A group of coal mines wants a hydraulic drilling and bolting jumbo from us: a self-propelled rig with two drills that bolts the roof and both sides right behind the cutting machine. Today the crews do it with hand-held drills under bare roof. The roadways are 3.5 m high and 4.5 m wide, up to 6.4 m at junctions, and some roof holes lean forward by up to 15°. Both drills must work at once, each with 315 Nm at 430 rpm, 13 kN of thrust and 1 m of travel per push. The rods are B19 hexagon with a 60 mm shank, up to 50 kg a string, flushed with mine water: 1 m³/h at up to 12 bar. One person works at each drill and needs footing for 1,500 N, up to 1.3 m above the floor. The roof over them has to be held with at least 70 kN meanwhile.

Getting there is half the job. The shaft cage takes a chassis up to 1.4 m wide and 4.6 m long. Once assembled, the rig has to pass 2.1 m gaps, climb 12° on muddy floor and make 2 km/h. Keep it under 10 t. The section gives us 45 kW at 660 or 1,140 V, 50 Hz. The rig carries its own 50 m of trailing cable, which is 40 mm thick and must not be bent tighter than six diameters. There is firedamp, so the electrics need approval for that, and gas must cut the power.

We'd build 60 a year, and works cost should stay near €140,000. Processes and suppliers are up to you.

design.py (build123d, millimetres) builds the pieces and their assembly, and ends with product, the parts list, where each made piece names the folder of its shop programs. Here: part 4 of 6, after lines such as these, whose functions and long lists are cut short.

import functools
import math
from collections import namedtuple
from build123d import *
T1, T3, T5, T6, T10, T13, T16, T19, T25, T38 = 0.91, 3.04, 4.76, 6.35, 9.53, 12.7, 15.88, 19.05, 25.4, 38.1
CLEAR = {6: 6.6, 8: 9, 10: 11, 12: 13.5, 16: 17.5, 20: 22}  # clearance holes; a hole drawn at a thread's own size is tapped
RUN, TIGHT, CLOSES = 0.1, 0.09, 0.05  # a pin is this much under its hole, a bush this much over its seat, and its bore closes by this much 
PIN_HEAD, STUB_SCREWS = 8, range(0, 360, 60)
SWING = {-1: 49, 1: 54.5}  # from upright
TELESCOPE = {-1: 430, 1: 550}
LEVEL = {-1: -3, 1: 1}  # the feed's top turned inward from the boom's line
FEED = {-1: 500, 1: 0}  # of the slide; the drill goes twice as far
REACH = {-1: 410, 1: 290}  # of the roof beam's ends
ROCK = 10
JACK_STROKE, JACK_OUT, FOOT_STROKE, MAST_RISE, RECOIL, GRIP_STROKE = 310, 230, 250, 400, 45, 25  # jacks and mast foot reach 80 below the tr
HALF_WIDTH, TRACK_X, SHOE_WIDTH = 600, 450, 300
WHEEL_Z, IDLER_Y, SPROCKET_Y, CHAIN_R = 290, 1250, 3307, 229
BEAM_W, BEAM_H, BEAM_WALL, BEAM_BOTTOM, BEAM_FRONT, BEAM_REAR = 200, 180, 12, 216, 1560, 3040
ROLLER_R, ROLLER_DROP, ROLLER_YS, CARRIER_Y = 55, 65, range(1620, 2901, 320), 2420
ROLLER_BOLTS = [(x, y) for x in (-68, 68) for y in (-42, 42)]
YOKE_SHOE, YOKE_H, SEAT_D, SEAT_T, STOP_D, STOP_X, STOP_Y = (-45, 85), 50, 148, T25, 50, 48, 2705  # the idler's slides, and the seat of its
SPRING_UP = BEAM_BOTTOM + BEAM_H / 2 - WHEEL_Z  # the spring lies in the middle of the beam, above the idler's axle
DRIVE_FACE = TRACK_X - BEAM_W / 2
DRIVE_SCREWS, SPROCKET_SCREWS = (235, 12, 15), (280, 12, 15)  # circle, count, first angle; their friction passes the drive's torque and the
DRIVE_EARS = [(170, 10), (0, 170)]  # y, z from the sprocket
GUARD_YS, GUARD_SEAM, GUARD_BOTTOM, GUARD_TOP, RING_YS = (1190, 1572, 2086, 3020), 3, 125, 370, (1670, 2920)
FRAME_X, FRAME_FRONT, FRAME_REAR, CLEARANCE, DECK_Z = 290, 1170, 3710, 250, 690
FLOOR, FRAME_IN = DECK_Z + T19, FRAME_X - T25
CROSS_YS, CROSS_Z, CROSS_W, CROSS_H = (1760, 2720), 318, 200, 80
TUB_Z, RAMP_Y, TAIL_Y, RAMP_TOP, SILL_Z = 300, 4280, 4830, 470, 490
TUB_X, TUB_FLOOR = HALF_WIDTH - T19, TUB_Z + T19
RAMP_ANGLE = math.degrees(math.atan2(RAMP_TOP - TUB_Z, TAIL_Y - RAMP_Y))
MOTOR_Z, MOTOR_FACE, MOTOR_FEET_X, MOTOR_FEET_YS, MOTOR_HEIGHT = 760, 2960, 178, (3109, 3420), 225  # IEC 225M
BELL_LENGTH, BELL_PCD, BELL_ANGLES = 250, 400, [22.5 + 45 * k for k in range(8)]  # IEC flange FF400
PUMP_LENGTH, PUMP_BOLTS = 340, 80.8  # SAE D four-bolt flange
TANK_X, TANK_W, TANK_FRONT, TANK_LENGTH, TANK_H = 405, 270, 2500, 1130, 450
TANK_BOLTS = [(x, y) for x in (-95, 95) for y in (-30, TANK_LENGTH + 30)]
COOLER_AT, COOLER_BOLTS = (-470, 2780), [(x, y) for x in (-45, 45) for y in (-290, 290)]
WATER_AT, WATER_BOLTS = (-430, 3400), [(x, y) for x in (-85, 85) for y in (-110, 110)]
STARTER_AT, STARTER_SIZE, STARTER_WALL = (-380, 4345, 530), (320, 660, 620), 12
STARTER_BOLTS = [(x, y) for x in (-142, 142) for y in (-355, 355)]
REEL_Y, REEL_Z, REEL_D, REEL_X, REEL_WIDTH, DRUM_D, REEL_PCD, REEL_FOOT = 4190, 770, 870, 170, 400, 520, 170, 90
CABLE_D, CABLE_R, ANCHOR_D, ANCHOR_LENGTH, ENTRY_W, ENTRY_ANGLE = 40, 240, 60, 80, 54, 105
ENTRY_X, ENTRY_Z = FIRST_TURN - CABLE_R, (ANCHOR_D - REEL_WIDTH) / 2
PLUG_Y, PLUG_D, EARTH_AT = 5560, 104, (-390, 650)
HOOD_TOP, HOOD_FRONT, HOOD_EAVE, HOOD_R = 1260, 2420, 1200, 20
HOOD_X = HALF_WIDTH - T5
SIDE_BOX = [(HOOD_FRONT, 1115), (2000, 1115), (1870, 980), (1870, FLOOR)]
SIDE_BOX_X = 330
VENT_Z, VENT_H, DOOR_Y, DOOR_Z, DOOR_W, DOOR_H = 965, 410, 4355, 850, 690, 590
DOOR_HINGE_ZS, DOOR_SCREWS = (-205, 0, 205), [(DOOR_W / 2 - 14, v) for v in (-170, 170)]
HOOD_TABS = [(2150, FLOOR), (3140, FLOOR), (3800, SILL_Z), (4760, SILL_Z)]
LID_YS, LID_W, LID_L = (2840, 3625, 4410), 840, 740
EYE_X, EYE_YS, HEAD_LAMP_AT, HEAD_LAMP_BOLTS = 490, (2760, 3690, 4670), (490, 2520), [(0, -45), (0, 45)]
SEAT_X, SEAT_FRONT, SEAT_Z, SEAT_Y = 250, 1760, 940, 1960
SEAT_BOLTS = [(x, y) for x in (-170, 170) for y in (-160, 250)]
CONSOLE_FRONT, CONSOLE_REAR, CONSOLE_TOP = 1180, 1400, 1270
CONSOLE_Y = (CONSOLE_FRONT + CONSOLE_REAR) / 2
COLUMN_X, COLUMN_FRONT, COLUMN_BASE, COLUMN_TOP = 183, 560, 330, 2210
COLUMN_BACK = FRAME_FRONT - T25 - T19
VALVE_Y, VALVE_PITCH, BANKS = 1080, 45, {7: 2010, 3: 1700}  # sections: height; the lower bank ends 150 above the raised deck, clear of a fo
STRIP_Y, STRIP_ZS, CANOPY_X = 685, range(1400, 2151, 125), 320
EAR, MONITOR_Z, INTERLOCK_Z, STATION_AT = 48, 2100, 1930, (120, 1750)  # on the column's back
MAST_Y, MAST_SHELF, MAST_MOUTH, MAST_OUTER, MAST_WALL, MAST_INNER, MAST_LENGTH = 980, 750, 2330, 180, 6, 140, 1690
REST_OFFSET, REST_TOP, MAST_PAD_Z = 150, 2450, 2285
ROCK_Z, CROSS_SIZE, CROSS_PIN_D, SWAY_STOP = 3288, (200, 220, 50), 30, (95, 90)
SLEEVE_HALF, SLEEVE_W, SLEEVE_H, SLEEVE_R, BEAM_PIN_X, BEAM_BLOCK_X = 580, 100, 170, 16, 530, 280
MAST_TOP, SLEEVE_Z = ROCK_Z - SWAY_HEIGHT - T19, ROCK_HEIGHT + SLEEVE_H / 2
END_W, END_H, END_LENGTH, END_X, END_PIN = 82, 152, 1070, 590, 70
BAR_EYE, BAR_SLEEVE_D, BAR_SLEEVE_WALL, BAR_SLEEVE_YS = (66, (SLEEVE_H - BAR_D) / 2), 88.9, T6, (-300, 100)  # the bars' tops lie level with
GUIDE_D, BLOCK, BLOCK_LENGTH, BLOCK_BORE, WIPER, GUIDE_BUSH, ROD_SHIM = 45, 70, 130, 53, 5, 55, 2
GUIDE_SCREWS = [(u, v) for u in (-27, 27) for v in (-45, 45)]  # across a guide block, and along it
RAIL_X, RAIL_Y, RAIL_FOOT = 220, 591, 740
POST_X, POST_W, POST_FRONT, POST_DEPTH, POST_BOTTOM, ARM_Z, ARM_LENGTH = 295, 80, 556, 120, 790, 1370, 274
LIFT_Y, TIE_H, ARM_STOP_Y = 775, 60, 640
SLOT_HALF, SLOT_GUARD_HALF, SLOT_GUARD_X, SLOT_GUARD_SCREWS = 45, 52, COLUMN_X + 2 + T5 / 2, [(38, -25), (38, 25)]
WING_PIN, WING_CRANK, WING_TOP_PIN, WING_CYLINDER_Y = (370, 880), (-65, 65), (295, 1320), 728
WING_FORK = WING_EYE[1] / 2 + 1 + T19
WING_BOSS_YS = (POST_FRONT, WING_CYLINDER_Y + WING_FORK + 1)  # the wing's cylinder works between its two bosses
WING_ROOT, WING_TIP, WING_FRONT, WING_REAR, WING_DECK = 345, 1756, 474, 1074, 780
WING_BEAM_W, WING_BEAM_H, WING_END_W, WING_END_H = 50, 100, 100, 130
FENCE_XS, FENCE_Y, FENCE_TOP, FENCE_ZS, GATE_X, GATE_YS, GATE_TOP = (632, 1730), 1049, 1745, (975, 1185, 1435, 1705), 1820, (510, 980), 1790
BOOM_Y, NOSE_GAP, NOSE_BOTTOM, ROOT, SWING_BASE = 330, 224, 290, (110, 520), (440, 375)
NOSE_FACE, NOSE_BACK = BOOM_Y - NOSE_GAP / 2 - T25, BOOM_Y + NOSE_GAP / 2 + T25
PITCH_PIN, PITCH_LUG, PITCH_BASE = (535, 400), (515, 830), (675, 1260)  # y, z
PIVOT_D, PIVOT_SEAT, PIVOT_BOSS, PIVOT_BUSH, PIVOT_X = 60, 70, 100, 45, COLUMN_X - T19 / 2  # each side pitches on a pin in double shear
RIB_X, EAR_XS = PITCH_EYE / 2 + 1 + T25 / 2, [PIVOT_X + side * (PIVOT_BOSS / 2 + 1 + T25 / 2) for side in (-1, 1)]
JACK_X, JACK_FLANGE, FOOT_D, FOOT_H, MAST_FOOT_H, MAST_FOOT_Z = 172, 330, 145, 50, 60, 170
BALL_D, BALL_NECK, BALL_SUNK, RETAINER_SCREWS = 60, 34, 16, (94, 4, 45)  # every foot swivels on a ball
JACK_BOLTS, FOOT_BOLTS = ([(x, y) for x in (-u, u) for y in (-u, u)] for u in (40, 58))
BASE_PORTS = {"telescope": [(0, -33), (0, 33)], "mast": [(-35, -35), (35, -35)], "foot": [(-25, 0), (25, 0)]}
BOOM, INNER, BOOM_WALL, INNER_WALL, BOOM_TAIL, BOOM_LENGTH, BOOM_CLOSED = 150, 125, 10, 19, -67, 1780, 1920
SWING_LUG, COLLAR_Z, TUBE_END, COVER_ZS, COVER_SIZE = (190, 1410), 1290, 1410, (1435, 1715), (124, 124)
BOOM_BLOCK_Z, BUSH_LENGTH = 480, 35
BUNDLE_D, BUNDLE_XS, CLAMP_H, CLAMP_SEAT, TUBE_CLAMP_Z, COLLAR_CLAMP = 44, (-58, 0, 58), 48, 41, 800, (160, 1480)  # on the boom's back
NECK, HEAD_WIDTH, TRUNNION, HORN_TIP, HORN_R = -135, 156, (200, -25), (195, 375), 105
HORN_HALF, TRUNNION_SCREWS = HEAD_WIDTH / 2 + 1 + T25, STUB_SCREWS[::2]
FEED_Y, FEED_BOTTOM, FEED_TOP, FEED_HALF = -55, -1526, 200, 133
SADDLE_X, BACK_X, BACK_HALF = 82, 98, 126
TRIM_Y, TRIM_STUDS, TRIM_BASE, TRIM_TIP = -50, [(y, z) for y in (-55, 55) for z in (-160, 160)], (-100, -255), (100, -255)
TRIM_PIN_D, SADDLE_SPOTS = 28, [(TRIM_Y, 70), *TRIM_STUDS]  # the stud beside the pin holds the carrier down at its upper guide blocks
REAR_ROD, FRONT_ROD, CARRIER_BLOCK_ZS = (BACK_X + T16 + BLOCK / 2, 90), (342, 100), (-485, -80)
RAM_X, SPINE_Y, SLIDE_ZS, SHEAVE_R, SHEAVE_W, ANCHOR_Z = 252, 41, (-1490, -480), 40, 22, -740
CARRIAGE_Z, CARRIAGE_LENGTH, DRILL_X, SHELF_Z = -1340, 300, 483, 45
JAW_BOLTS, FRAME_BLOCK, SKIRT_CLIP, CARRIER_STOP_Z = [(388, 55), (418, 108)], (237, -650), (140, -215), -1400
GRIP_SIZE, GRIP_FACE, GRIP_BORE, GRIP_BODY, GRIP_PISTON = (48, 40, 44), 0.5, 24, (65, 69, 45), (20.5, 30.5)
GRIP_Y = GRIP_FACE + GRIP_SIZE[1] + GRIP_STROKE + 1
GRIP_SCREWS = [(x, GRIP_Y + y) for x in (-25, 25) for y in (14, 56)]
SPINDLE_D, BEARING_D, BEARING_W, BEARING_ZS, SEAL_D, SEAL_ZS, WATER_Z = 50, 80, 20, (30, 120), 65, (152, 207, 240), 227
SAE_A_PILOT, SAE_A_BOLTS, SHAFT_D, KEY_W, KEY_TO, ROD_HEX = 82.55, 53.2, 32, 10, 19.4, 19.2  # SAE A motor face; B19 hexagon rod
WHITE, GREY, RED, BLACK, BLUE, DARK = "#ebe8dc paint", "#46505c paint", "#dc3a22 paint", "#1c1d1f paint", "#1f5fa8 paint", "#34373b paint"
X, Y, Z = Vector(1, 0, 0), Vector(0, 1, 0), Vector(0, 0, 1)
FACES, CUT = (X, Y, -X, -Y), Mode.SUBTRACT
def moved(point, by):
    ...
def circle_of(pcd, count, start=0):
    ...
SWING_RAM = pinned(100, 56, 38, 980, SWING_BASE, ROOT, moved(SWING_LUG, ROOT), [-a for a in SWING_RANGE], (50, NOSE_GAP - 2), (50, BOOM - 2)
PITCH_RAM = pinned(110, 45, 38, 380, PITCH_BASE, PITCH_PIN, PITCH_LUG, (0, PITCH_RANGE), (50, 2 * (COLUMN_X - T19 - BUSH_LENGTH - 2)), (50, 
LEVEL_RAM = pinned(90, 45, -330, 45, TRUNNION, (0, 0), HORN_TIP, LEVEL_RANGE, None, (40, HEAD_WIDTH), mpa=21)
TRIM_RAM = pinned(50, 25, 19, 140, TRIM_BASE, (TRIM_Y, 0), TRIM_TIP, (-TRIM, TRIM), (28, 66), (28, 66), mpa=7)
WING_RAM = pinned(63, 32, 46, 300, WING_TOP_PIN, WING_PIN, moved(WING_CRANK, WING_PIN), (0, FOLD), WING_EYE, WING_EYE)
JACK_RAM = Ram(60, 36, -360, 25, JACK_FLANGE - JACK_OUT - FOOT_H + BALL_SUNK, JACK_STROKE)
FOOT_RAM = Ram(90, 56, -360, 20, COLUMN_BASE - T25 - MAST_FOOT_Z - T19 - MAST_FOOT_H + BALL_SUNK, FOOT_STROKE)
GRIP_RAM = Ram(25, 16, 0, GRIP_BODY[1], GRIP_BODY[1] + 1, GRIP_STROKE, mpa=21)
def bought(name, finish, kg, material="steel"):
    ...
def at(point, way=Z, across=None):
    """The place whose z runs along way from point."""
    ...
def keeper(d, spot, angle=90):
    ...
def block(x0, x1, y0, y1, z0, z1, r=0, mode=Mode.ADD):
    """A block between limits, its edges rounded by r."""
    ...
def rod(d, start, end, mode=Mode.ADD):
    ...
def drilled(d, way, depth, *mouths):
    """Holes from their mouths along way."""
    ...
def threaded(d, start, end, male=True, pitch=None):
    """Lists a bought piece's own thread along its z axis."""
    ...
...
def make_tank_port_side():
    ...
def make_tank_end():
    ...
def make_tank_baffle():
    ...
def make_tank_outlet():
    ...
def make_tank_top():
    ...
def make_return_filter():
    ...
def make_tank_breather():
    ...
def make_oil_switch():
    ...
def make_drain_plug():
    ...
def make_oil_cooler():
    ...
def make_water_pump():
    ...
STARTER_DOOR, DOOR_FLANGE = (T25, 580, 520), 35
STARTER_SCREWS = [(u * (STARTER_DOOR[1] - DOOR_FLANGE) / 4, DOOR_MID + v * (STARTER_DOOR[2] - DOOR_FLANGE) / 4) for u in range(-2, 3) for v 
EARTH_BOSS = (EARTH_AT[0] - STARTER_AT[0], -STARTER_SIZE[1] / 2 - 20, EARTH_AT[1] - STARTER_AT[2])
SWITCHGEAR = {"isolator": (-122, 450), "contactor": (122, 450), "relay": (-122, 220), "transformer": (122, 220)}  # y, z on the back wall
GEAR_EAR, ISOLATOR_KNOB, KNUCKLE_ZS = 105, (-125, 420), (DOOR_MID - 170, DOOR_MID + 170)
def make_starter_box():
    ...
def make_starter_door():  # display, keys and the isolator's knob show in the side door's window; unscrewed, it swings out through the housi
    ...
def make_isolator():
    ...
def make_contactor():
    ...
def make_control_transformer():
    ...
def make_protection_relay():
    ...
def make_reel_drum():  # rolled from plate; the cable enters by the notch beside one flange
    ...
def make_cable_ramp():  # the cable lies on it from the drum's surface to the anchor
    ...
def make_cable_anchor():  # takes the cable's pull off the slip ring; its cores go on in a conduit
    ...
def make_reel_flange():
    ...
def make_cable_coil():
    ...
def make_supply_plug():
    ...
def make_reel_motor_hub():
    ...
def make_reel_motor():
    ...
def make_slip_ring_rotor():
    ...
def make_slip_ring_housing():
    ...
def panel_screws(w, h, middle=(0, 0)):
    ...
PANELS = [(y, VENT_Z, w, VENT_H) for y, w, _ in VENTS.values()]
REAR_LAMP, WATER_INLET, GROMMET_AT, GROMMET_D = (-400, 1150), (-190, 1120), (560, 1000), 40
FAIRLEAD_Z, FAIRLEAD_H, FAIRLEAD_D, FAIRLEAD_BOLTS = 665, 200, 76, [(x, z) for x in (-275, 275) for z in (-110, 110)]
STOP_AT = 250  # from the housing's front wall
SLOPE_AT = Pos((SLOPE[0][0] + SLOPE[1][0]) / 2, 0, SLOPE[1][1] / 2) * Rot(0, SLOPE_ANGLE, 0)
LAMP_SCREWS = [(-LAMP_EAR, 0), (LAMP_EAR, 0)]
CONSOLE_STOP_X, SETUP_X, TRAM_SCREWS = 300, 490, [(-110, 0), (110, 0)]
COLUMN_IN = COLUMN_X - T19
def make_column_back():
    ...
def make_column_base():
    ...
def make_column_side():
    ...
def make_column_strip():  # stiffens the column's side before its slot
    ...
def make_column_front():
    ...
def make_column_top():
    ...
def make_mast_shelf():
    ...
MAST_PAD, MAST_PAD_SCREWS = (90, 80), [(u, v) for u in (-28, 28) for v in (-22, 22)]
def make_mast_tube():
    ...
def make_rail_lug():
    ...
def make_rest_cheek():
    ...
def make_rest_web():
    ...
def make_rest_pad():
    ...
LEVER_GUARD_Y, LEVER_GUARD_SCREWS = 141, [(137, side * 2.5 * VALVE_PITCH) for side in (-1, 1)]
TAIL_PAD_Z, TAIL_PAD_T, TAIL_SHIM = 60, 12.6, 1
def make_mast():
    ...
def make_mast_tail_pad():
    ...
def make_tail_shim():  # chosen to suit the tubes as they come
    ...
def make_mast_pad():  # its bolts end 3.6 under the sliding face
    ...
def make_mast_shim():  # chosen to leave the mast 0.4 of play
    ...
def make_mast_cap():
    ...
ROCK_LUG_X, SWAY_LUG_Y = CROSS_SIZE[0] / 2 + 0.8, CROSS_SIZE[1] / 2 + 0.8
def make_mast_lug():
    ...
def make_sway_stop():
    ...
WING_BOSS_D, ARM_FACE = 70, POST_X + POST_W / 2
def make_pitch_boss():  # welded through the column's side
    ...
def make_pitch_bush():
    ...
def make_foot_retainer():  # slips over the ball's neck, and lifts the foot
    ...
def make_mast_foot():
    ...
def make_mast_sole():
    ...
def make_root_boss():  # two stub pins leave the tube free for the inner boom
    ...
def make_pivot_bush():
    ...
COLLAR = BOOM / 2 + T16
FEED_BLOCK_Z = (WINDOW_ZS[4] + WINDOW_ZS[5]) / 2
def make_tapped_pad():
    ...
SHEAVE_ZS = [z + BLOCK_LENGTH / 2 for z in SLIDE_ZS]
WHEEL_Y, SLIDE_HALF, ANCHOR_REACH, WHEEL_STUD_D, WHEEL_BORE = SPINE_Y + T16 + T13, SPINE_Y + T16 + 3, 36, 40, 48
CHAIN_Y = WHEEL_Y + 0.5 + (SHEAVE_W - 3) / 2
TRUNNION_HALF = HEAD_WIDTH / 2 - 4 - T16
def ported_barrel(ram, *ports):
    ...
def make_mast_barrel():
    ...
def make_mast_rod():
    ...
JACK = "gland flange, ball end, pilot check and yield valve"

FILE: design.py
@bought(ram_name(JACK_RAM, JACK), BLACK, 8)
def make_jack_barrel():
    with BuildPart() as p:
        add(barrel(JACK_RAM))
        gland_flange(JACK_RAM, 106, -14, JACK_BOLTS, 10)
    return p.part


@bought(ram_name(JACK_RAM, JACK), "chrome", 4)
def make_jack_rod():
    return piston_rod(JACK_RAM, ball=True)


@bought(ram_name(FOOT_RAM, JACK), BLACK, 13)
def make_foot_barrel():  # wider than the mast's, whose whole force it takes to the floor
    with BuildPart() as p:
        add(ported_barrel(FOOT_RAM, BASE_PORTS["foot"], 22))
        gland_flange(FOOT_RAM, 150, 16, FOOT_BOLTS, 12)
    return p.part


@bought(ram_name(FOOT_RAM, JACK), "chrome", 9)
def make_foot_rod():
    return piston_rod(FOOT_RAM, ball=True)


GRIPPER = ram_name(GRIP_RAM, "block body, M10 rod end and pilot check")


@bought(GRIPPER, WHITE, 1.3)
def make_grip_barrel():
    wide, long, high = GRIP_BODY
    with BuildPart() as p:
        block(-wide / 2, wide / 2, -high / 2, high / 2, 0, long, 2)
        rod(GRIP_RAM.bore, (0, 0, 20), (0, 0, GRIP_PISTON[1] + GRIP_STROKE), CUT)
        rod(GRIP_RAM.rod + 2 * RUN, (0, 0, 20), (0, 0, long), CUT)
        drilled(CLEAR[8], Y, high, *[(x, -high / 2, GRIP_Y + long - y) for x, y in GRIP_SCREWS])
    return p.part


@bought(GRIPPER, "chrome", 0.1)
def make_grip_rod():  # z = 0 at the shoulder of its threaded end
    foot, crown = (z - GRIP_RAM.closed for z in GRIP_PISTON)
    with BuildPart() as p:
        rod(GRIP_RAM.bore - 2 * RUN, (0, 0, foot), (0, 0, crown))
        rod(GRIP_RAM.rod, (0, 0, foot), (0, 0, 0))
        rod(10, (0, 0, 0), (0, 0, 15))
    threaded(10, 0, 15)
    return p.part


# ---------------------------------------------------------------- links, and the books that the assembly keeps

COPIES, BODIES, JOINS, JOINTS, LOOPS, DRIVES, CABLES, BENCHES = {}, {"chassis": []}, [], [], [], [], [], {"floor": []}
HAND = {-1: "left ", 0: "", 1: "right "}


class Link(namedtuple("Link", "body frame side bench turned", defaults=[False])):
    """A body's frame as on the right side, the side that it is on, and the bench where it is built. On the left it is mirrored, unless the frame is turned there."""

    @property
    def mirrored(self):
        return self.side < 0 and not self.turned

    def hand(self, v):
        return Vector(-v.X, v.Y, v.Z) if self.mirrored else v

    def point(self, p):
        return self.hand((self.frame * Pos(p)).position)

    def way(self, v):
        return (self.point(v) - self.point((0, 0, 0))).normalized()

    def place(self, where, shape):
        """A piece takes the mirror place turned over about its own plane of symmetry."""
        if not self.mirrored:
            return self.frame * where
        plane, (_, in_y, in_z) = Plane(self.frame * where), (abs(c) < 0.001 for c in shape.center(CenterOf.MASS))
        return Plane(self.hand(plane.origin), x_dir=self.hand(plane.x_dir) * (1 if in_y or in_z else -1), z_dir=self.hand(plane.z_dir) * (-1 if in_z else 1)).location


def sided(value, side):
    return value[side] if isinstance(value, dict) else value


def both(links):
    return [links[0]._replace(side=side) for side in (-1, 1)]


def pairs(a, b):
    return zip(a * (len(b) // len(a)), b)


def shifted(links, where, body=None):
    """A frame within these, for the same body or for a new one."""
    return [k._replace(frame=k.frame * sided(where, k.side), body=HAND[k.side] + body if body else k.body) for k in links]


WAYS_IN = {}


def aside(links, name, way=None, into=None, path=()):
    """The same links on a bench of their own; what is built there goes into the bench of into, from way or by a path of moves."""
    for parent, k in pairs(into or links, links):
        WAYS_IN[HAND[k.side] + name] = parent.bench, {"path": [numbers(k.way(move) * move.length) for move in path]} if path else {"from": numbers(k.way(way))}
    return [k._replace(bench=HAND[k.side] + name) for k in links]


def beside(links, others):
    """The same links, on the bench of others."""
    return [k._replace(bench=other.bench) for other, k in pairs(others, links)]


def steps_of(bench):
    if bench not in BENCHES:
        parent, entry = WAYS_IN[bench]
        BENCHES[bench] = []
        steps_of(parent).append({"put": ["@" + bench], **entry})
    return BENCHES[bench]


def numbers(v):
    return [round(c, 4) + 0 for c in v]


Copy, LAST = namedtuple("Copy", "piece link solid box"), {}


def put(piece, links, *places, way=None, path=(), weld=(), press=(), snap=(), unit=False, how=None):
    """Copies of a piece at these places of each link, joined to the named pieces that they touch.
    They come along their own z, or from the link's way, or by a path of moves in their own axes; unit: they go in with the copies before."""
    shape, out = piece(), []
    for link in links:
        steps = {}
        for i, where in enumerate(places or [Location()]):
            name, copy = f"{piece.title}-{sum(c.piece is piece for c in COPIES.values()) + 1}", link.place(where, shape) * shape
            box = copy.bounding_box(optimal=False)
            for kind, partners in (("weld", weld), ("press", press), ("snap", snap)):
                for other, there in COPIES.items():
                    near = there.piece in partners and there.link.body == link.body and all(a - 1 < d and c - 1 < b for a, b, c, d in zip(box.min, box.max, there.box.min, there.box.max))
                    if near and copy.distance_to(there.solid) < 0.7:
                        JOINS.append([name, other, kind])
            moves = [numbers(link.point((where * Pos(move)).position) - link.point(where.position)) for move in path]
            entry = {"in_place": how} if how else {"path": moves} if path else {"from": numbers(link.way(way or Plane(where).z_dir))}
            if unit:
                step = LAST[link.side, i]
            elif (step := steps.get(str(entry))) is None:
                steps_of(link.bench).append(step := steps.setdefault(str(entry), {"put": [], **entry}))
            step["put"].append(name)
            LAST[link.side, i], COPIES[name] = step, Copy(piece, link, copy, box)
            BODIES.setdefault(link.body, []).append(name)
            out.append(copy)
    return out


def named(piece, link, nth=0):
    """The name of a piece's copy on a link's body and side."""
    return [name for name, c in COPIES.items() if c.piece is piece and c.link.body == link.body and c.link.side == link.side][nth]


def order(bench="floor"):
    """The steps of a bench. Each part travels its own length, and a hand's breadth more."""
    steps, inside = [], []
    for step in BENCHES[bench]:
        names = step["put"]
        if names[0].startswith("@"):
            group, names = order(names[0][1:])
            steps.append({"group": step["put"][0][1:], "steps": group})
        if "from" in step:
            reach = lambda name, pick: sum(pick(a * w, b * w) for a, b, w in zip(COPIES[name].box.min, COPIES[name].box.max, step["from"]))
            step = {**step, "travel": round(max(reach(n, max) - reach(n, min) for n in names) + 60)}
        steps.append(step)
        inside += names
    return steps, inside


def joint(name, kind, parents, links, axis, limits=None, point=(0, 0, 0), **more):
    """A hinge, slide or ball on an axis of links; a left hinge turns the mirror way, so that both have the same range."""
    for parent, k in pairs(parents, links):
        JOINTS.append({"name": HAND[k.side] + name, "type": kind, "on": parent.body, "moves": k.body, "at": numbers(k.point(point)), "axis": numbers(k.way(axis) * (-1 if k.mirrored and kind == "hinge" else 1)),
                       **({"range": list(sided(limits, k.side))} if limits else {}), **{word: sided(value, k.side) if word != "after" else {j.replace("*", HAND[k.side]): v for j, v in value.items()} for word, value in more.items()}})


def drive(name, fixed, fixed_links, moving, moving_links, rated, speed, peak=1, brake=True, nth=0):
    """A drive with brake holds without pressure, by its lock valves or its discs. A relief valve caps a hydraulic one at its rating."""
    for parent, k in pairs(fixed_links, moving_links):
        DRIVES.append({"joint": HAND[k.side] + name, "by": [named(fixed, parent._replace(side=k.side), nth), named(moving, k)], "rated": rated, "peak": round(rated * peak), "speed": speed, "brake": brake})


def push(ram, pull=False):
    """A cylinder's force in N; a pinned one's torque at its shortest lever, in N m."""
    return round(ram.mpa * math.pi / 4 * (ram.bore ** 2 - pull * ram.rod ** 2) * (ram.lever / 1000 if ram.lever else 1), -2)


def cylinder(name, ram, parents, base, links, tip, axis, bench):
    """The barrel's and the rod's links of a cylinder pinned between base, on parents, and tip, on links."""
    barrels, rods = [], []
    for (parent, k), where in zip(pairs(parents, links), bench):
        a, b, pin = (parent.frame * Pos(base)).position, (k.frame * Pos(tip)).position, k._replace(side=1).way(axis)
        frame = Plane(a, x_dir=pin.cross(b - a), z_dir=b - a).location
        barrels.append(Link(f"{HAND[k.side]}{name} barrel", frame, k.side, where.bench))
        rods.append(Link(f"{HAND[k.side]}{name} rod", frame * Pos(0, 0, (b - a).length), k.side, where.bench))
        LOOPS.append({"between": [rods[-1].body, k.body], "at": numbers(k.point(tip)), "axis": numbers(k.way(axis))})
        joint(f"{name} barrel", "hinge", [parent], barrels[-1:], Y, (-45, 45))
        joint(f"{name} stroke", "slide", barrels[-1:], rods[-1:], Z, numbers((ram.closed - (b - a).length, ram.closed + ram.stroke - (b - a).length)))
    return barrels, rods


def cable(d, *runs, r=0, finish="black rubber"):
    """A hose, cable or chain along the corners of its runs, (links, point, point, ...), which are rounded by r or five diameters. Paired links give a pair."""
    for n in range(max(len(run[0]) for run in runs)):
        corners = [(k.body, k.point(sided(p, k.side))) for links, *points in runs for k in [(links * 2)[n]] for p in points]
        legs = [b - a for (_, a), (_, b) in zip(corners, corners[1:])]
        room = [leg.length / (1 if i in (0, len(legs) - 1) else 2) for i, leg in enumerate(legs)]
        through = [(*corners[0], legs[0])]
        for i, (body, p) in enumerate(corners[1:-1]):
            back = min(room[i], room[i + 1], (r or 5 * d) * math.tan(math.radians(legs[i].get_angle(legs[i + 1])) / 2))
            through += [(body, p - legs[i].normalized() * back, legs[i]), (body, p + legs[i + 1].normalized() * back, legs[i + 1])]
        through.append((*corners[-1], legs[-1]))
        kept = [a for a, b in zip(through, through[1:]) if (a[1] - b[1]).length > 1] + through[-1:]
        CABLES.append({"d": d, "finish": finish, "through": [[body, numbers(p), numbers(way.normalized())] for body, p, way in kept]})


def hanging(links):
    """The same links, for points given from the floor."""
    return [k._replace(frame=Location()) for k in links]


def side_view(x):
    """For a plate drawn in y and z, with its middle at x."""
    return Plane.YZ.offset(x).location


def front_view(y):
    """For a plate drawn in x and z."""
    return Plane.XZ.offset(-y).location


def top_view(z):
    return Pos(0, 0, z)


def pattern(where, spots, z=0):
    return [where * Pos(u, v, z) for u, v in spots]


def keepers(d, *pins, screws=(0,)):
    return [p for pin in pins for p in pattern(pin, [keeper(d, (0, 0), a) for a in screws], PIN_HEAD)]


def above(places, z):
    return [where * top_view(z) for where in places]


def behind(places):
    """The places on the other side of the housing's sheet."""
    return [where * FLIP * top_view(T5) for where in places]


def anchors(x, z):
    """The places of the four chain anchors in a plate."""
    return [at((x, side * CHAIN_Y, z + way * T38 / 2), way * Z) for side in BOTH for way in BOTH]


def guide_places(x, y, zs, face):
    """The middles of guide blocks on a pair of rods; they are bolted toward face, and their nipples look outward."""
    return [at((x, side * y, z + BLOCK_LENGTH / 2), side * face.X * Z, face) for side in BOTH for z in zs]


def guide_bolts(blocks, t):
    """The places of these blocks' bolts, through a plate t."""
    return [where * at((BLOCK / 2 + t, u, v), X) for where in blocks for u, v in GUIDE_SCREWS]


def benches(links, name, places, way):
    """A bench for each of these places."""
    return [k for n, where in enumerate(places, 1) for k in aside(shifted(links, where), f"{name} {n}", way)]


def pin_at(point, way, up=Z):
    """A pin's place, its keeper screw toward up."""
    return at(point, way, up)


chassis = [Link("chassis", Location(), 0, "floor")]
sides = both(chassis)
sprocket = shifted(sides, at((DRIVE_FACE, SPROCKET_Y, WHEEL_Z), X), "sprocket")
recoil = aside(shifted(sides, at((TRACK_X, IDLER_Y, WHEEL_Z), X)), "idler", -X)
yoke, idler = shifted(recoil, Location(), "idler yoke"), shifted(recoil, Location(), "idler")
shaft_line = aside(shifted(chassis, at((0, MOTOR_FACE, MOTOR_Z), -Y)), "pump set", Y)
rotor = shifted(shaft_line, Location(), "pump shaft")
tank = aside(shifted(chassis, Pos(TANK_X, TANK_FRONT, FLOOR)), "tank", Z)
starter = aside(shifted(chassis, Pos(STARTER_AT)), "starter", Z)
reel = aside(shifted(chassis, at((REEL_X, REEL_Y, REEL_Z), X), "reel"), "reel", Y)
reel_feet = [k._replace(body="chassis") for k in reel]
hood = aside(chassis, "housing", Z)
console = aside(chassis, "console", Z)
lid = aside(chassis, "lids", Z, hood)
door = aside(shifted(sides, at((HALF_WIDTH, DOOR_Y, DOOR_Z), X)), "side door", path=[Y * 32, Z * 100])
column = aside(chassis, "column", -Y)
sole = aside(shifted(column, Pos(0, MAST_Y, MAST_FOOT_Z), "mast foot"), "mast foot", -Z)
foot_rod = beside(shifted(sole, top_view(T19 + MAST_FOOT_H - BALL_SUNK), "foot rod"), column)
mast = aside(shifted(chassis, Pos(0, MAST_Y, MAST_TOP), "mast"), "mast", Z, column)
cross = shifted(chassis, Pos(0, MAST_Y, ROCK_Z), "rock cross")
beam = aside(shifted(chassis, Pos(0, MAST_Y, ROCK_Z) * Rot(ROCK, 0, 0), "roof beam"), "roof beam", Z)
sleeve = shifted([k._replace(turned=True) for k in both(beam)], {s: Rot(0, 0, 90 - 90 * s) * Pos(0, SLEEVE_W / 2, SLEEVE_Z) for s in REACH})
beam_end = aside(shifted(sleeve, {s: Pos(END_X + out, 0, 0) for s, out in REACH.items()}, "beam end"), "beam end", X)
bar = beside(shifted(both(beam), {s: Pos(END_X + out + BAR_EYE[0], 0, SLEEVE_Z + BAR_EYE[1]) for s, out in REACH.items()}, "beam end"), beam_end)
platform = shifted(chassis, Location(), "platform")
bracket = aside(both(platform), "platform bracket", X)
wing = aside(shifted(sides, Location(), "wing"), "wing", X, bracket)
fence = aside(shifted(sides, Pos(0, FENCE_Y, 0), "fence"), "fence", Z)
gate = aside(shifted(sides, Pos(GATE_X, 0, 0), "gate"), "gate", Z)
nose = aside(shifted(chassis, Location(), "nose"), "nose bracket", -Y)
nose_fitted = beside(nose, chassis)
jack_mount = aside(shifted(both(nose), Pos(JACK_X, 0, 0)), "jack", -Y, chassis)
jack, jack_rod = shifted(jack_mount, Location(), "jack foot"), shifted(jack_mount, top_view(FOOT_H - BALL_SUNK), "jack rod")
boom = aside(shifted(sides, {s: Pos(ROOT[0], BOOM_Y, ROOT[1]) * Rot(0, a, 0) for s, a in SWING.items()}, "boom"), "boom", Z, nose)
head = aside(shifted(boom, {s: Pos(0, 0, BOOM_CLOSED + out) for s, out in TELESCOPE.items()}, "inner boom"), "inner boom", Z)
horn = aside(shifted(head, {s: Rot(0, -a, 0) for s, a in LEVEL.items()}, "horn"), "horn", Z, boom)
saddle = aside(shifted(horn, Pos(0, FEED_Y - BOOM_Y, 0), "saddle"), "feed", -Y, chassis)
cradle = aside(saddle, "saddle", -X)
carrier = aside(shifted(saddle, Location(), "carrier"), "carrier", -X)
feed = shifted(saddle, Location(), "feed frame")
slide = aside(shifted(saddle, {s: Pos(0, 0, up) for s, up in FEED.items()}, "feed slide"), "feed slide", X)
carriage = aside(shifted(slide, {s: Pos(0, 0, CARRIAGE_Z + up) for s, up in FEED.items()}, "carriage"), "carriage", X)
drill = aside(shifted(carriage, Pos(DRILL_X, 0, SHELF_Z - 1)), "drill head", Z)
spindle = shifted(drill, Location(), "spindle")
WHEEL_SPOTS = {f"{end} {face} chain wheel": at((RAM_X, side * WHEEL_Y, z), side * Y) for end, z in zip(("lower", "upper"), SHEAVE_ZS) for face, side in (("front", -1), ("rear", 1))}
wheels = {name: shifted(slide, where, name) for name, where in WHEEL_SPOTS.items()}
GRIP_Z = FEED_TOP + T25 - GRIP_BODY[2] / 2
GRIP_AT = {name: at((DRILL_X, side * (GRIP_Y + GRIP_BODY[1]), GRIP_Z), -side * Y) for name, side in (("front grip", -1), ("rear grip", 1))}
grip_barrels = {name: aside(shifted(feed, where), name, -Z) for name, where in GRIP_AT.items()}
grips = {name: shifted(pair, top_view(GRIP_RAM.closed + GRIP_STROKE), name) for name, pair in grip_barrels.items()}

pitch_barrel, pitch_rod = cylinder("pitch", PITCH_RAM, chassis, (0, *PITCH_BASE), nose, (0, *PITCH_LUG), X, nose)
swing_barrel, swing_rod = cylinder("swing", SWING_RAM, nose, (SWING_BASE[0], BOOM_Y, SWING_BASE[1]), boom, (SWING_LUG[0], 0, SWING_LUG[1]), Y, both(nose))
level_barrel, level_rod = cylinder("level", LEVEL_RAM, head, (TRUNNION[0], 0, TRUNNION[1]), horn, (HORN_TIP[0], 0, HORN_TIP[1]), Y, boom)
TRIM_STUD = TRIM_RAM.tip[1] + 1
TRIM_X = SADDLE_X - TRIM_STUD / 2
trim_barrel, trim_rod = cylinder("trim", TRIM_RAM, saddle, (TRIM_X, *TRIM_BASE), carrier, (TRIM_X, *TRIM_TIP), X, saddle)
CRANK_AT = moved(WING_CRANK, WING_PIN)
wing_barrel, wing_rod = cylinder("wing", WING_RAM, platform, (WING_TOP_PIN[0], WING_CYLINDER_Y, WING_TOP_PIN[1]), wing, (CRANK_AT[0], WING_CYLINDER_Y, CRANK_AT[1]), -Y, bracket)

# Places that several lines share
BOTH = (-1, 1)
PUMP_AT, GEAR_PUMP_AT = Pos(0, 0, BELL_LENGTH), Pos(0, 0, BELL_LENGTH + PUMP_LENGTH)
ROLLERS = [at((TRACK_X, y, BEAM_BOTTOM)) for y in ROLLER_YS]
TOP_ROLLER = at((TRACK_X, CARRIER_Y, BEAM_BOTTOM + BEAM_H), -Z)
FLIP = Rot(180, 0, 0)
TANK_TOP = {port: at((FITTING_X, along, T6 + TANK_H + T10), Z, Y) for port, (_, along) in FITTINGS.items()}
DRAIN, LEAK_PORT = (at((-TANK_W / 2, along, T6 + up), -X) for along, up in (DRAIN_AT, LEAK_AT))
MOTOR_FEET = [Pos(side * MOTOR_FEET_X, y, MOTOR_Z - MOTOR_HEIGHT) for side in BOTH for y in MOTOR_FEET_YS]
FRAME_EARTH = at((EARTH_AT[0], FRAME_REAR + T19, EARTH_AT[1]), Y)
GEAR_AT = {unit: at((STARTER_SIZE[0] / 2 - 25, y, z), -X) for unit, (y, z) in SWITCHGEAR.items()}
REEL_ENDS = [Rot(0, 90 - 90 * side, 0) * Pos(0, 0, REEL_WIDTH / 2 + T13) for side in BOTH]
REEL_STANDS = [REEL_X + side * (REEL_WIDTH / 2 + T13 + 100) for side in BOTH]
PANEL_AT = [at((HALF_WIDTH + T3 / 2, y, z), X) for y, z, _, _ in PANELS]
HEAD_LAMP, FAIRLEAD = Pos(*HEAD_LAMP_AT, HOOD_TOP), at((REEL_X, TAIL_Y, FAIRLEAD_Z), Y)
HINGES = [at((-DOOR_W / 2 - 9, z, 0), Y, Z) for z in DOOR_HINGE_ZS]
DOOR_LOCKS = pattern(door[1].frame, DOOR_SCREWS)
TAIL_LAMP, TAIL_COUPLING = (at((x, TAIL_Y, z), Y) for x, z in (REAR_LAMP, WATER_INLET))
CONSOLE_PANEL = at((0, CONSOLE_REAR + T3 / 2, VENT_Z), Y)
LID_SCREWS = [p for y in LID_YS for p in pattern(Pos(0, y, HOOD_TOP), panel_screws(LID_W, LID_L))]
PANEL_SCREWS = [p for where, (_, _, w, h) in zip(PANEL_AT, PANELS) for p in pattern(where, panel_screws(w, h), -T3 / 2)]
CONSOLE_SCREWS = pattern(CONSOLE_PANEL, panel_screws(*PANELS[0][2:]), -T3 / 2)
TAIL_SCREWS = [p for where in (TAIL_LAMP, TAIL_COUPLING) for p in pattern(where, LAMP_SCREWS)]
SEAT_SCREWS, EYES = pattern(Pos(0, SEAT_Y, SEAT_Z), SEAT_BOLTS), [Pos(EYE_X, y, HOOD_TOP) for y in EYE_YS]
SIDE_BOX_MID = (HOOD_X + SIDE_BOX_X + T5) / 2
SIDE_BOX_TOP = at((SIDE_BOX_MID, HOOD_FRONT, SIDE_BOX[0][1] - 5), Z, -Y)
AUX_AT = SIDE_BOX_TOP * SLOPE_AT * top_view(-T3 / 2)
GUARDS = [at((HALF_WIDTH - T6 / 2, (front + rear) / 2, GUARD_TOP - T6 / 2), -X, Z) for front, rear in zip(GUARD_YS, GUARD_YS[1:])]
MONITOR, BANK_STOP = at((0, COLUMN_BACK + T19, MONITOR_Z), Y), at((STATION_AT[0], COLUMN_BACK + T19, STATION_AT[1]), Y, Z)
INTERLOCK, LEVER_GUARD = at((0, COLUMN_BACK + T19, INTERLOCK_Z), Y), Pos(COLUMN_X, VALVE_Y, BANKS[7]) * front_view(LEVER_GUARD_Y + T6 / 2)
ARM_STOP, FEED_STOP = at((ARM_FACE, ARM_STOP_Y, ARM_Z + POST_W / 2), X), at((BACK_X, 0, CARRIER_STOP_Z), -X)
SLOT_GUARDS = [at((SLOT_GUARD_X, LIFT_Y, ARM_Z + POST_W / 2 + way * (TIE_H + T5) / 2), X, way * Z) for way in BOTH]
MAST_PADS = [at(way * MAST_OUTER / 2 + Vector(0, MAST_Y, MAST_PAD_Z), way, Z.cross(way)) for way in FACES]
TAIL_PADS = [at(way * MAST_INNER / 2 + Z * (TAIL_PAD_Z - MAST_LENGTH), way) for way in FACES]
SWAY_PINS = [pin_at((0, side * (SWAY_LUG_Y + T25), ROCK_Z - MAST_TOP), side * Y, X) for side in BOTH]
JACK_AT = at((0, 0, JACK_FLANGE), -Z, -X)
FOOT_AT = at((0, MAST_Y, COLUMN_BASE - T25), -Z)
RETAINER_PATH, RETAINER_BOLTS = [Z * 9.5, X * -150], [Rot(0, 0, a) * Pos(u, v, T6) for a in (0, 180) for u, v in circle_of(*RETAINER_SCREWS) if u > 0]
PITCH_PINS = [pin_at((side * (EAR_XS[1] + T25 / 2), *PITCH_PIN), side * X) for side in BOTH]
PITCH_BOSS_AT = at((PIVOT_X, *PITCH_PIN), X)
ROOT_STUBS = [pin_at((ROOT[0], NOSE_FACE, ROOT[1]), -Y), pin_at((ROOT[0], NOSE_BACK, ROOT[1]), Y)]
PITCH_BASE_PIN, PITCH_TIP_PIN = pin_at((COLUMN_X, *PITCH_BASE), X), pin_at((RIB_X + T25 / 2, *PITCH_LUG), X)
SWING_BASE_PIN, SWING_TIP_PIN = pin_at((SWING_BASE[0], NOSE_FACE - T13, SWING_BASE[1]), -Y), pin_at((SWING_LUG[0], -COLLAR - T13, SWING_LUG[1]), -Y)
HEAD_PIN, HORN_PIN = pin_at((0, HORN_HALF, 0), Y), pin_at((HORN_TIP[0], -HORN_HALF, HORN_TIP[1]), -Y)
TRUNNION_PINS = [pin_at((TRUNNION[0], side * (TRUNNION_HALF + 1 + T16), TRUNNION[1]), side * Y) for side in BOTH]
WING_HINGE_PIN = pin_at((WING_PIN[0], POST_FRONT - 1 - T19, WING_PIN[1]), -Y)
WING_RAM_PINS = [pin_at((x, WING_CYLINDER_Y + WING_FORK, z), Y) for x, z in (WING_TOP_PIN, CRANK_AT)]
ROCK_PIN = pin_at((ROCK_LUG_X + T19, 0, 0), X, Y)
BEAM_RAM_PIN, BEAM_END_PIN = pin_at((-BEAM_PIN_X, SLEEVE_W / 2, 0), Y, -X), pin_at((-END_PIN, END_W / 2, 0), Y, -X)
BEAM_BLOCK, CHEEK_BLOCK = at((-BEAM_BLOCK_X, 0, -SLEEVE_H / 2), -Z, Y), at((FRAME_BLOCK[0], FEED_HALF + T10, FRAME_BLOCK[1]), Y)
CONSOLE_STOP, HOOD_STOP = Pos(CONSOLE_STOP_X, CONSOLE_Y, CONSOLE_TOP), Pos(SIDE_BOX_MID, HOOD_FRONT - STOP_AT, SIDE_BOX[0][1] - 5 + T3 / 2)
SETUP_AT = Pos(SETUP_X, CONSOLE_Y, CONSOLE_TOP - T5)
COVERS = [at(way * COLLAR + Z * z, way, Z.cross(way)) for way in FACES for z in COVER_ZS]
BOOM_BLOCK, FEED_BLOCK = at((0, -BOOM / 2, BOOM_BLOCK_Z), -Y), at((BACK_X, 0, FEED_BLOCK_Z), -X, -Y)
ROLL_AT = at((0, -HORN_HALF, 0), -Y)
BOOM_CLAMPS = [at((0, BOOM / 2, TUBE_CLAMP_Z), Y), at((COLLAR_CLAMP[0], COLLAR, COLLAR_CLAMP[1]), Y)]
SKIRT_CLIP_AT = at((SKIRT_CLIP[0], BACK_HALF + T10, SKIRT_CLIP[1]), Y)
RAIL_BLOCKS = [at((RAIL_X, RAIL_Y, z + BLOCK_LENGTH / 2), -Z) for z in (POST_BOTTOM, ARM_Z - BLOCK_LENGTH - 10)]
CARRIER_BLOCKS = guide_places(*REAR_ROD, CARRIER_BLOCK_ZS, -X)
SLIDE_BLOCKS, CARRIAGE_BLOCKS = (guide_places(*FRONT_ROD, zs, X) for zs in (SLIDE_ZS, (0, CARRIAGE_LENGTH - BLOCK_LENGTH)))
WIPERS = [turn * top_view(BLOCK_LENGTH / 2 - WIPER) for turn in (Location(), FLIP)]
BUSHES, BLOCK_GREASE = above(WIPERS, -GUIDE_BUSH), at((0, BLOCK / 2, 0), Y)
JAW_SCREWS = [[at((x, side * y, FEED_TOP), -Z) for side in BOTH] for x, y in JAW_BOLTS]

ROD_ENDS = [(x, side * y) for x, y in (REAR_ROD, FRONT_ROD) for side in BOTH]
SADDLE_STUDS = [at((SADDLE_X - 0.3, y, z), -X) for y, z in SADDLE_SPOTS]
TRIM_PIN = pin_at((BACK_X - 0.1 - T16, TRIM_Y, 0), -X, -Y)
TRIM_EYES = [at((SADDLE_X - TRIM_STUD, *TRIM_BASE), -X), at((BACK_X - T16 - TRIM_STUD, *TRIM_TIP), -X)]
BEARINGS = [Pos(0, 0, BEARING_ZS[0]), Pos(0, 0, BEARING_ZS[1] + BEARING_W) * FLIP]
WING_MID_Y, WING_MID_Z = (WING_FRONT + WING_REAR) / 2, WING_DECK - T5 - WING_BEAM_H / 2
WING_END_X, WING_END_Z = WING_TIP + WING_END_W / 2, WING_DECK - WING_END_H / 2
WING_BOSSES = [at((WING_PIN[0], y, WING_PIN[1]), Y) for y in WING_BOSS_YS]


if __name__ == "__main__":
    cap = aside(drill, "water cap", Z)
    shaft = aside(spindle, "spindle", Z)
    carrier_blocks = benches(carrier, "carrier block", CARRIER_BLOCKS, -X)
    slide_blocks, carriage_blocks = benches(slide, "slide block", SLIDE_BLOCKS, Y), benches(carriage, "carriage block", CARRIAGE_BLOCKS, -X)
    assembly = Compound(children=[
        # Each weldment is MIG welded, bored and painted before anything is fitted to it; its pieces stand here in the order of their bench
        # Main frame
        *put(make_belly_plate, chassis, top_view(CLEARANCE + T25 / 2)),  # Belly plate
        *put(make_frame_side, sides, side_view(FRAME_X - T25 / 2), weld=[make_belly_plate]),  # Frame side
        *put(make_cross_member, chassis, *[at((-DRIVE_FACE, y, CROSS_Z), X) for y in CROSS_YS], weld=[make_frame_side]),  # Cross member
        *put(make_front_plate, chassis, front_view(FRAME_FRONT - T25 / 2), weld=[make_frame_side]),  # Front plate
        *put(make_rear_bulkhead, chassis, front_view(FRAME_REAR + T19 / 2), way=Y, weld=[make_frame_side]),  # Rear bulkhead
        *put(make_motor_bearer, chassis, *[Pos(0, y, MOTOR_Z - MOTOR_HEIGHT - T25 / 2) for y in MOTOR_FEET_YS], weld=[make_frame_side]),  # Motor bearer
        *put(make_track_beam, sides, at((TRACK_X, BEAM_FRONT, BEAM_BOTTOM + BEAM_H / 2), Y), way=X, weld=[make_cross_member]),  # Track beam
        *put(make_idler_plate, sides, Pos(TRACK_X, 0, WHEEL_Z) * front_view(BEAM_FRONT - T19 / 2), weld=[make_track_beam]),  # Idler plate
        *put(make_idler_guide, sides, *[Pos(0, IDLER_Y, WHEEL_Z) * side_view(TRACK_X + side * (BEAM_W - T25) / 2) for side in BOTH], way=-Y, weld=[make_idler_plate]),  # Idler guide
        *put(make_spring_stop, sides, *[Pos(TRACK_X + side * STOP_X, STOP_Y, BEAM_BOTTOM) for side in BOTH], weld=[make_track_beam]),  # Spring stop
        *put(make_drive_plate, sides, Pos(0, SPROCKET_Y, WHEEL_Z) * side_view(DRIVE_FACE - T19 / 2), way=-Z, weld=[make_track_beam]),  # Drive plate
        *put(make_drive_stay, sides, *[at(Vector((DRIVE_FACE - T19 + FRAME_X) / 2, SPROCKET_Y + y, WHEEL_Z + z) + way * 10, way) for (y, z), way in zip(DRIVE_EARS, (Y, Z))], weld=[make_drive_plate, make_frame_side]),  # Drive stay
        *put(make_guard_stay, sides, *[Pos((TRACK_X + BEAM_W / 2 + HALF_WIDTH - T6) / 2, y, 295) * front_view(0) for y in (*GUARD_YS[1:3], *RING_YS, 2500)], way=X, weld=[make_track_beam]),  # Guard stay
        *put(make_front_guard, sides, GUARDS[0], way=X, weld=[make_idler_guide, make_guard_stay]),  # Front guard
        *put(make_middle_guard, sides, GUARDS[1], way=X, weld=[make_track_beam, make_guard_stay]),  # Middle guard
        *put(make_track_guard, sides, GUARDS[2], way=X, weld=[make_track_beam, make_guard_stay]),  # Track guard
        *put(make_lashing_ring, sides, *[at((HALF_WIDTH, y, GUARD_TOP - 5), X, Z) for y in RING_YS], weld=[make_middle_guard, make_track_guard]),  # Lashing ring
        *put(make_deck, chassis, top_view(DECK_Z + T19 / 2), weld=[make_frame_side, make_rear_bulkhead]),  # Deck
        *put(make_skirt, sides, side_view(HALF_WIDTH - T19 / 2), weld=[make_deck, make_rear_bulkhead]),  # Skirt
        *put(make_tub_floor, chassis, Pos(0, (FRAME_REAR + T19 + RAMP_Y - 6) / 2, TUB_Z + T19 / 2), weld=[make_skirt, make_rear_bulkhead]),  # Tub floor
        *put(make_tub_ramp, chassis, Pos(0, RAMP_Y, TUB_Z) * Rot(RAMP_ANGLE, 0, 0) * top_view(T19 / 2), weld=[make_skirt]),  # Tub ramp
        *put(make_starter_cheek, chassis, *[side_view(STARTER_AT[0] + side * 60) for side in BOTH], way=Z, weld=[make_tub_floor]),  # Starter cheek
        *put(make_starter_bearer, chassis, *[Pos(STARTER_AT[0], STARTER_AT[1] + side * STARTER_BOLTS[1][1], STARTER_AT[2] - T19 / 2) for side in BOTH], weld=[make_starter_cheek]),  # Starter bearer
        *put(make_reel_stand, chassis, *[Pos(x, REEL_Y, TUB_FLOOR) for x in REEL_STANDS], weld=[make_tub_floor]),  # Reel stand
        *put(make_reel_stand_cap, chassis, *[Pos(x, REEL_Y, REEL_Z - REEL_FOOT - T19 / 2) for x in REEL_STANDS], weld=[make_reel_stand]),  # Reel stand cap
        *put(make_hood_tab, sides, *[Pos(0, y, z) * side_view(HOOD_X - T13 / 2) for y, z in HOOD_TABS + [(CONSOLE_Y + v, FLOOR) for v in (-55, 55)]], way=Z, weld=[make_deck, make_skirt]),  # Hood tab
        # Undercarriage
        *put(make_idler_yoke, yoke),  # Idler yoke
        *put(make_idler_wheel, idler, unit=True),  # Idler wheel
        *put(make_recoil_spring, recoil, at((SEAT_BACK - SEAT_T, SPRING_UP, 0), -X), way=X),  # Recoil spring
        *put(make_spring_seat, recoil, at((SEAT_BACK - SEAT_T / 2, SPRING_UP, 0), X, Z)),  # Spring seat
        *put(make_cage_nut, yoke, at((SEAT_BACK, SPRING_UP, 0), X)),  # Cage nut
        *put(bolt(12, 30), beside(recoil, sides), at((SEAT_BACK - SEAT_T / 2, BEAM_BOTTOM - WHEEL_Z, 0), -Y)),  # Bolt M12x30
        *put(make_track_roller, sides, *ROLLERS, way=-Z),  # Track roller
        *put(make_track_roller, sides, TOP_ROLLER, way=X),  # Track roller
        *put(bolt(12, 30), sides, *[p for roller in ROLLERS for p in pattern(roller * FLIP, ROLLER_BOLTS, 14)]),  # Bolt M12x30
        *put(bolt(12, 30), sides, *pattern(TOP_ROLLER * FLIP, ROLLER_BOLTS, 14), path=[Z * 150, X * 400]),  # Bolt M12x30
        *put(make_travel_motor, sides, sprocket[1].frame),  # Travel motor
        *put(make_travel_hub, sprocket, unit=True),  # Travel hub
        *put(screw(16, 40), sides, *pattern(sprocket[1].frame * FLIP, circle_of(*DRIVE_SCREWS), T19)),  # Screw M16x40
        *put(make_sprocket, sprocket, top_view(HUB_FLANGE + T25 / 2)),  # Sprocket
        *put(screw(16, 45), sprocket, *pattern(top_view(HUB_FLANGE + T25), circle_of(*SPROCKET_SCREWS))),  # Screw M16x45
        *put(make_track_chain, sides, side_view(TRACK_X), how="opened"),  # Track chain
        # Power unit
        *put(make_main_motor, shaft_line),  # Main motor
        *put(make_main_motor_rotor, rotor, unit=True),  # Main motor rotor
        *put(make_pump_coupling, rotor, press=[make_main_motor_rotor]),  # Pump coupling
        *put(make_bell_housing, shaft_line),  # Bell housing
        *put(bolt(16, 60), shaft_line, *pattern(top_view(20), BELL_SPOTS)),  # Bolt M16x60
        *put(make_nut, shaft_line, *[Rot(0, 0, a) * Pos(BELL_PCD / 2, 0, -22) * FLIP for a in BELL_ANGLES], path=[Z * 25, X * 100]),  # Nut
        *put(make_main_pump, shaft_line, PUMP_AT),  # Main pump
        *put(make_main_pump_shaft, rotor, PUMP_AT, unit=True),  # Main pump shaft
        *put(bolt(20, 45), shaft_line, *pattern(PUMP_AT, PUMP_SPOTS, 22)),  # Bolt M20x45
        *put(make_gear_pump, shaft_line, GEAR_PUMP_AT),  # Gear pump
        *put(screw(10, 35), shaft_line, *pattern(GEAR_PUMP_AT, [(-SAE_A_BOLTS, 0), (SAE_A_BOLTS, 0)], 14)),  # Screw M10x35
        *put(bolt(16, 75), chassis, *[foot_at * FLIP * top_view(T25) for foot_at in MOTOR_FEET]),  # Bolt M16x75
        *[n for f in MOTOR_FEET[::-1] for n in put(make_nut, chassis, f * top_view(MOTOR_FOOT), path=[Z * 22, Y * (MOTOR_FACE + 65 - f.position.Y), Z * 800])],  # Nut
        *put(make_tank_floor, tank, top_view(T6 / 2)),  # Tank floor
        *put(make_tank_side, tank, top_view(T6) * side_view((TANK_W - T5) / 2), way=Z, weld=[make_tank_floor]),  # Tank side
        *put(make_tank_baffle, tank, top_view(T6) * front_view(700), way=Z, weld=[make_tank_side]),  # Tank baffle
        *put(make_tank_port_side, tank, top_view(T6) * side_view((T5 - TANK_W) / 2), way=-X, weld=[make_tank_floor]),  # Tank port side
        *put(make_tank_end, tank, *[Pos(0, y, T6 + TANK_H / 2) * front_view(0) for y in (T5 / 2, TANK_LENGTH - T5 / 2)], way=Z, weld=[make_tank_floor, make_tank_side, make_tank_port_side]),  # Tank end
        *put(make_tank_outlet, tank, at((-TANK_W / 2, SUCTION_AT[0], T6 + SUCTION_AT[1]), -X), weld=[make_tank_port_side]),  # Tank outlet
        *put(make_tapped_pad, tank, *above([DRAIN, LEAK_PORT], T16 / 2), weld=[make_tank_port_side]),  # Tapped pad
        *put(make_tank_top, tank, top_view(T6 + TANK_H + T10 / 2), weld=[make_tank_side, make_tank_port_side, make_tank_end]),  # Tank top
        *put(make_return_filter, tank, TANK_TOP["return"]),  # Return filter
        *put(make_tank_breather, tank, TANK_TOP["filler"]),  # Tank breather
        *put(make_oil_switch, tank, TANK_TOP["switch"]),  # Oil switch
        *put(bolt(8, 20), tank, *[TANK_TOP[port] * Pos(side * (d / 2 + 18), 0, 8) for port, (d, _) in FITTINGS.items() for side in BOTH]),  # Bolt M8x20
        *put(make_drain_plug, tank, DRAIN * top_view(T16)),  # Drain plug
        *put(bolt(12, 20), chassis, *pattern(tank[0].frame, TANK_BOLTS, T6)),  # Bolt M12x20
        *put(make_oil_cooler, chassis, Pos(*COOLER_AT, FLOOR)),  # Oil cooler
        *put(make_water_pump, chassis, Pos(*WATER_AT, FLOOR)),  # Water pump
        *put(bolt(12, 20), chassis, *pattern(Pos(*COOLER_AT, FLOOR), COOLER_BOLTS, 8), *pattern(Pos(*WATER_AT, FLOOR), WATER_BOLTS, 8)),  # Bolt M12x20
        *put(make_starter_box, starter),  # Starter box
        *put(make_isolator, starter, GEAR_AT["isolator"]),  # Isolator
        *put(make_contactor, starter, GEAR_AT["contactor"]),  # Contactor
        *put(make_control_transformer, starter, GEAR_AT["transformer"]),  # Control transformer
        *put(make_protection_relay, starter, GEAR_AT["relay"]),  # Protection relay
        *put(screw(8, 20), starter, *[p for where in GEAR_AT.values() for p in pattern(where, [(-GEAR_EAR, 0), (GEAR_EAR, 0)], 5)]),  # Screw M8x20
        *put(make_starter_door, starter, way=-X),  # Starter door
        *put(screw(12, 45), starter, *[at((-STARTER_SIZE[0] / 2 - STARTER_DOOR[0], y, z), -X) for y, z in STARTER_SCREWS]),  # Screw M12x45
        *put(bolt(12, 30), chassis, *pattern(starter[0].frame, STARTER_BOLTS, 12)),  # Bolt M12x30
        *put(bolt(10, 16), chassis, FRAME_EARTH, starter[0].frame * at(EARTH_BOSS, -Y)),  # Bolt M10x16
        *put(make_reel_drum, reel, top_view(-REEL_WIDTH / 2)),  # Reel drum
        *put(make_reel_flange, reel, REEL_ENDS[0] * top_view(-T13 / 2), weld=[make_reel_drum]),  # Reel flange
        *put(make_cable_ramp, reel, Pos(ENTRY_X, 0, -REEL_WIDTH / 2), path=[Z * 2, X * -20, Z * 460], weld=[make_reel_flange]),  # Cable ramp
        *put(make_cable_anchor, reel, at((ENTRY_X - CABLE_R, 0, ENTRY_Z), Y), way=Z, weld=[make_reel_flange]),  # Cable anchor
        *put(make_reel_flange, reel, REEL_ENDS[1] * top_view(-T13 / 2), weld=[make_reel_drum]),  # Reel flange
        *put(make_slip_ring_rotor, reel, REEL_ENDS[0]),  # Slip ring rotor
        *put(make_slip_ring_housing, reel_feet, REEL_ENDS[0], unit=True),  # Slip ring housing
        *put(make_reel_motor_hub, reel, REEL_ENDS[1]),  # Reel motor hub
        *put(make_reel_motor, reel_feet, REEL_ENDS[1], unit=True),  # Reel motor
        *put(bolt(12, 30), reel, *[p for end in REEL_ENDS for p in pattern(end, circle_of(REEL_PCD, 4, 45), 14)]),  # Bolt M12x30
        *put(make_cable_coil, reel, top_view(-REEL_WIDTH / 2), how="wound"),  # Cable coil
        *put(bolt(16, 40), chassis, *[Pos(x, REEL_Y + side * 110, REEL_Z - REEL_FOOT + 20) for x in REEL_STANDS for side in BOTH]),  # Bolt M16x40
        *put(make_supply_plug, chassis, at((REEL_X, PLUG_Y, PLUG_D / 2), Y)),  # Supply plug
        # Column and mast
        *put(make_column_back, column, front_view(COLUMN_BACK + T19 / 2)),  # Column back
        *put(make_column_base, column, top_view(COLUMN_BASE - T25 / 2), way=-Y, weld=[make_column_back]),  # Column base
        *put(make_mast_shelf, column, top_view(MAST_SHELF - T19 / 2), way=-Y, weld=[make_column_back]),  # Mast shelf
        *put(make_mast_tube, column, Pos(0, MAST_Y, MAST_SHELF), weld=[make_mast_shelf]),  # Mast tube
        *put(make_column_side, both(column), side_view(COLUMN_X - T19 / 2), weld=[make_column_back, make_column_base, make_mast_shelf]),  # Column side
        *put(make_column_top, column, top_view(COLUMN_TOP + T19 / 2), weld=[make_column_side, make_column_back, make_mast_tube]),  # Column top
        *put(make_column_front, column, front_view(COLUMN_FRONT - T19 / 2), weld=[make_column_side]),  # Column front
        *put(make_root_boss, both(column), at((COLUMN_IN, *PITCH_BASE), -X), weld=[make_column_side]),  # Root boss
        *put(make_pitch_boss, both(column), PITCH_BOSS_AT * top_view(-PIVOT_BOSS / 2), weld=[make_column_side]),  # Pitch boss
        *put(make_rail_lug, both(column), top_view(RAIL_FOOT - T25 / 2), way=X, weld=[make_column_side]),  # Rail lug
        *put(make_rest_cheek, both(column), *[Pos(0, MAST_Y + side * REST_OFFSET) * side_view(55 + T13 / 2) for side in BOTH], way=Z, weld=[make_column_top]),  # Rest cheek
        *put(make_rest_web, column, *[Pos(0, 0, (REST_TOP - T13 + MAST_MOUTH) / 2) * front_view(MAST_Y + side * (REST_OFFSET + 25)) for side in BOTH], way=Z, weld=[make_rest_cheek]),  # Rest web
        *put(make_rest_pad, column, *[at((0, MAST_Y + side * (REST_OFFSET + 6), REST_TOP - T13 / 2), Z, side * X) for side in BOTH], weld=[make_rest_cheek]),  # Rest pad
        *put(make_pivot_bush, both(column), at((COLUMN_IN - 1, *PITCH_BASE), -X), press=[make_root_boss]),  # Pivot bush
        *put(make_pitch_bush, both(column), *[PITCH_BOSS_AT * turn * top_view(PIVOT_BOSS / 2 - PIVOT_BUSH) for turn in (Location(), FLIP)], press=[make_pitch_boss]),  # Pitch bush
        *put(make_column_strip, both(column), side_view(COLUMN_X + T13 / 2)),  # Column strip
        *put(screw(12, 30), both(column), *[at((COLUMN_X + T13, STRIP_Y, z), X) for z in STRIP_ZS]),  # Screw M12x30
        *put(make_mast_cap, mast, top_view(T19 / 2)),  # Mast cap
        *put(make_mast, mast, top_view(-MAST_LENGTH), way=-Z, weld=[make_mast_cap]),  # Mast
        *put(make_mast_lug, mast, *[top_view(ROCK_Z - MAST_TOP) * front_view(side * (SWAY_LUG_Y + T25 / 2)) for side in BOTH], way=Z, weld=[make_mast_cap]),  # Mast lug
        *put(make_sway_stop, both(mast), *[Pos(SWAY_STOP[0], side * SWAY_STOP[1], T19 + T16 / 2) for side in BOTH], weld=[make_mast_cap]),  # Sway stop
        *put(make_tail_shim, mast, *TAIL_PADS),  # Tail shim
        *put(make_mast_tail_pad, mast, *above(TAIL_PADS, TAIL_SHIM)),  # Mast tail pad
        *put(make_mast_rod, mast, way=-Z),  # Mast rod
        *put(make_mast_barrel, beside(chassis, mast), Pos(0, MAST_Y, MAST_SHELF), unit=True),  # Mast barrel
        *put(bolt(20, 45), mast, top_view(T19)),  # Bolt M20x45
        *put(bolt(20, 45), column, at((0, MAST_Y, MAST_SHELF - T19), -Z)),  # Bolt M20x45
        *put(make_mast_pad, column, *above(MAST_PADS, -MAST_WALL - T1 - T13 / 2), path=[Y * 260, Z * 400]),  # Mast pad
        *put(make_mast_shim, column, *above(MAST_PADS, -MAST_WALL - T1 / 2), path=[Y * 260, Z * 400]),  # Mast shim
        *put(bolt(8, 16), column, *[p for where in MAST_PADS for p in pattern(where, MAST_PAD_SCREWS)]),  # Bolt M8x16
        *put(make_foot_barrel, column, FOOT_AT),  # Foot barrel
        *put(make_foot_rod, foot_rod, FLIP, unit=True),  # Foot rod
        *put(bolt(12, 35), column, *pattern(FOOT_AT, FOOT_BOLTS, 16)),  # Bolt M12x35
        *put(make_mast_sole, sole, top_view(T19 / 2)),  # Mast sole
        *put(make_mast_foot, sole, top_view(T19), weld=[make_mast_sole]),  # Mast foot
        *put(make_foot_retainer, beside(sole, column), top_view(T19 + MAST_FOOT_H + T6 / 2), path=RETAINER_PATH),  # Foot retainer
        *put(bolt(8, 16), beside(sole, column), *above(RETAINER_BOLTS, T19 + MAST_FOOT_H), path=[Z * 17, X * 300]),  # Bolt M8x16
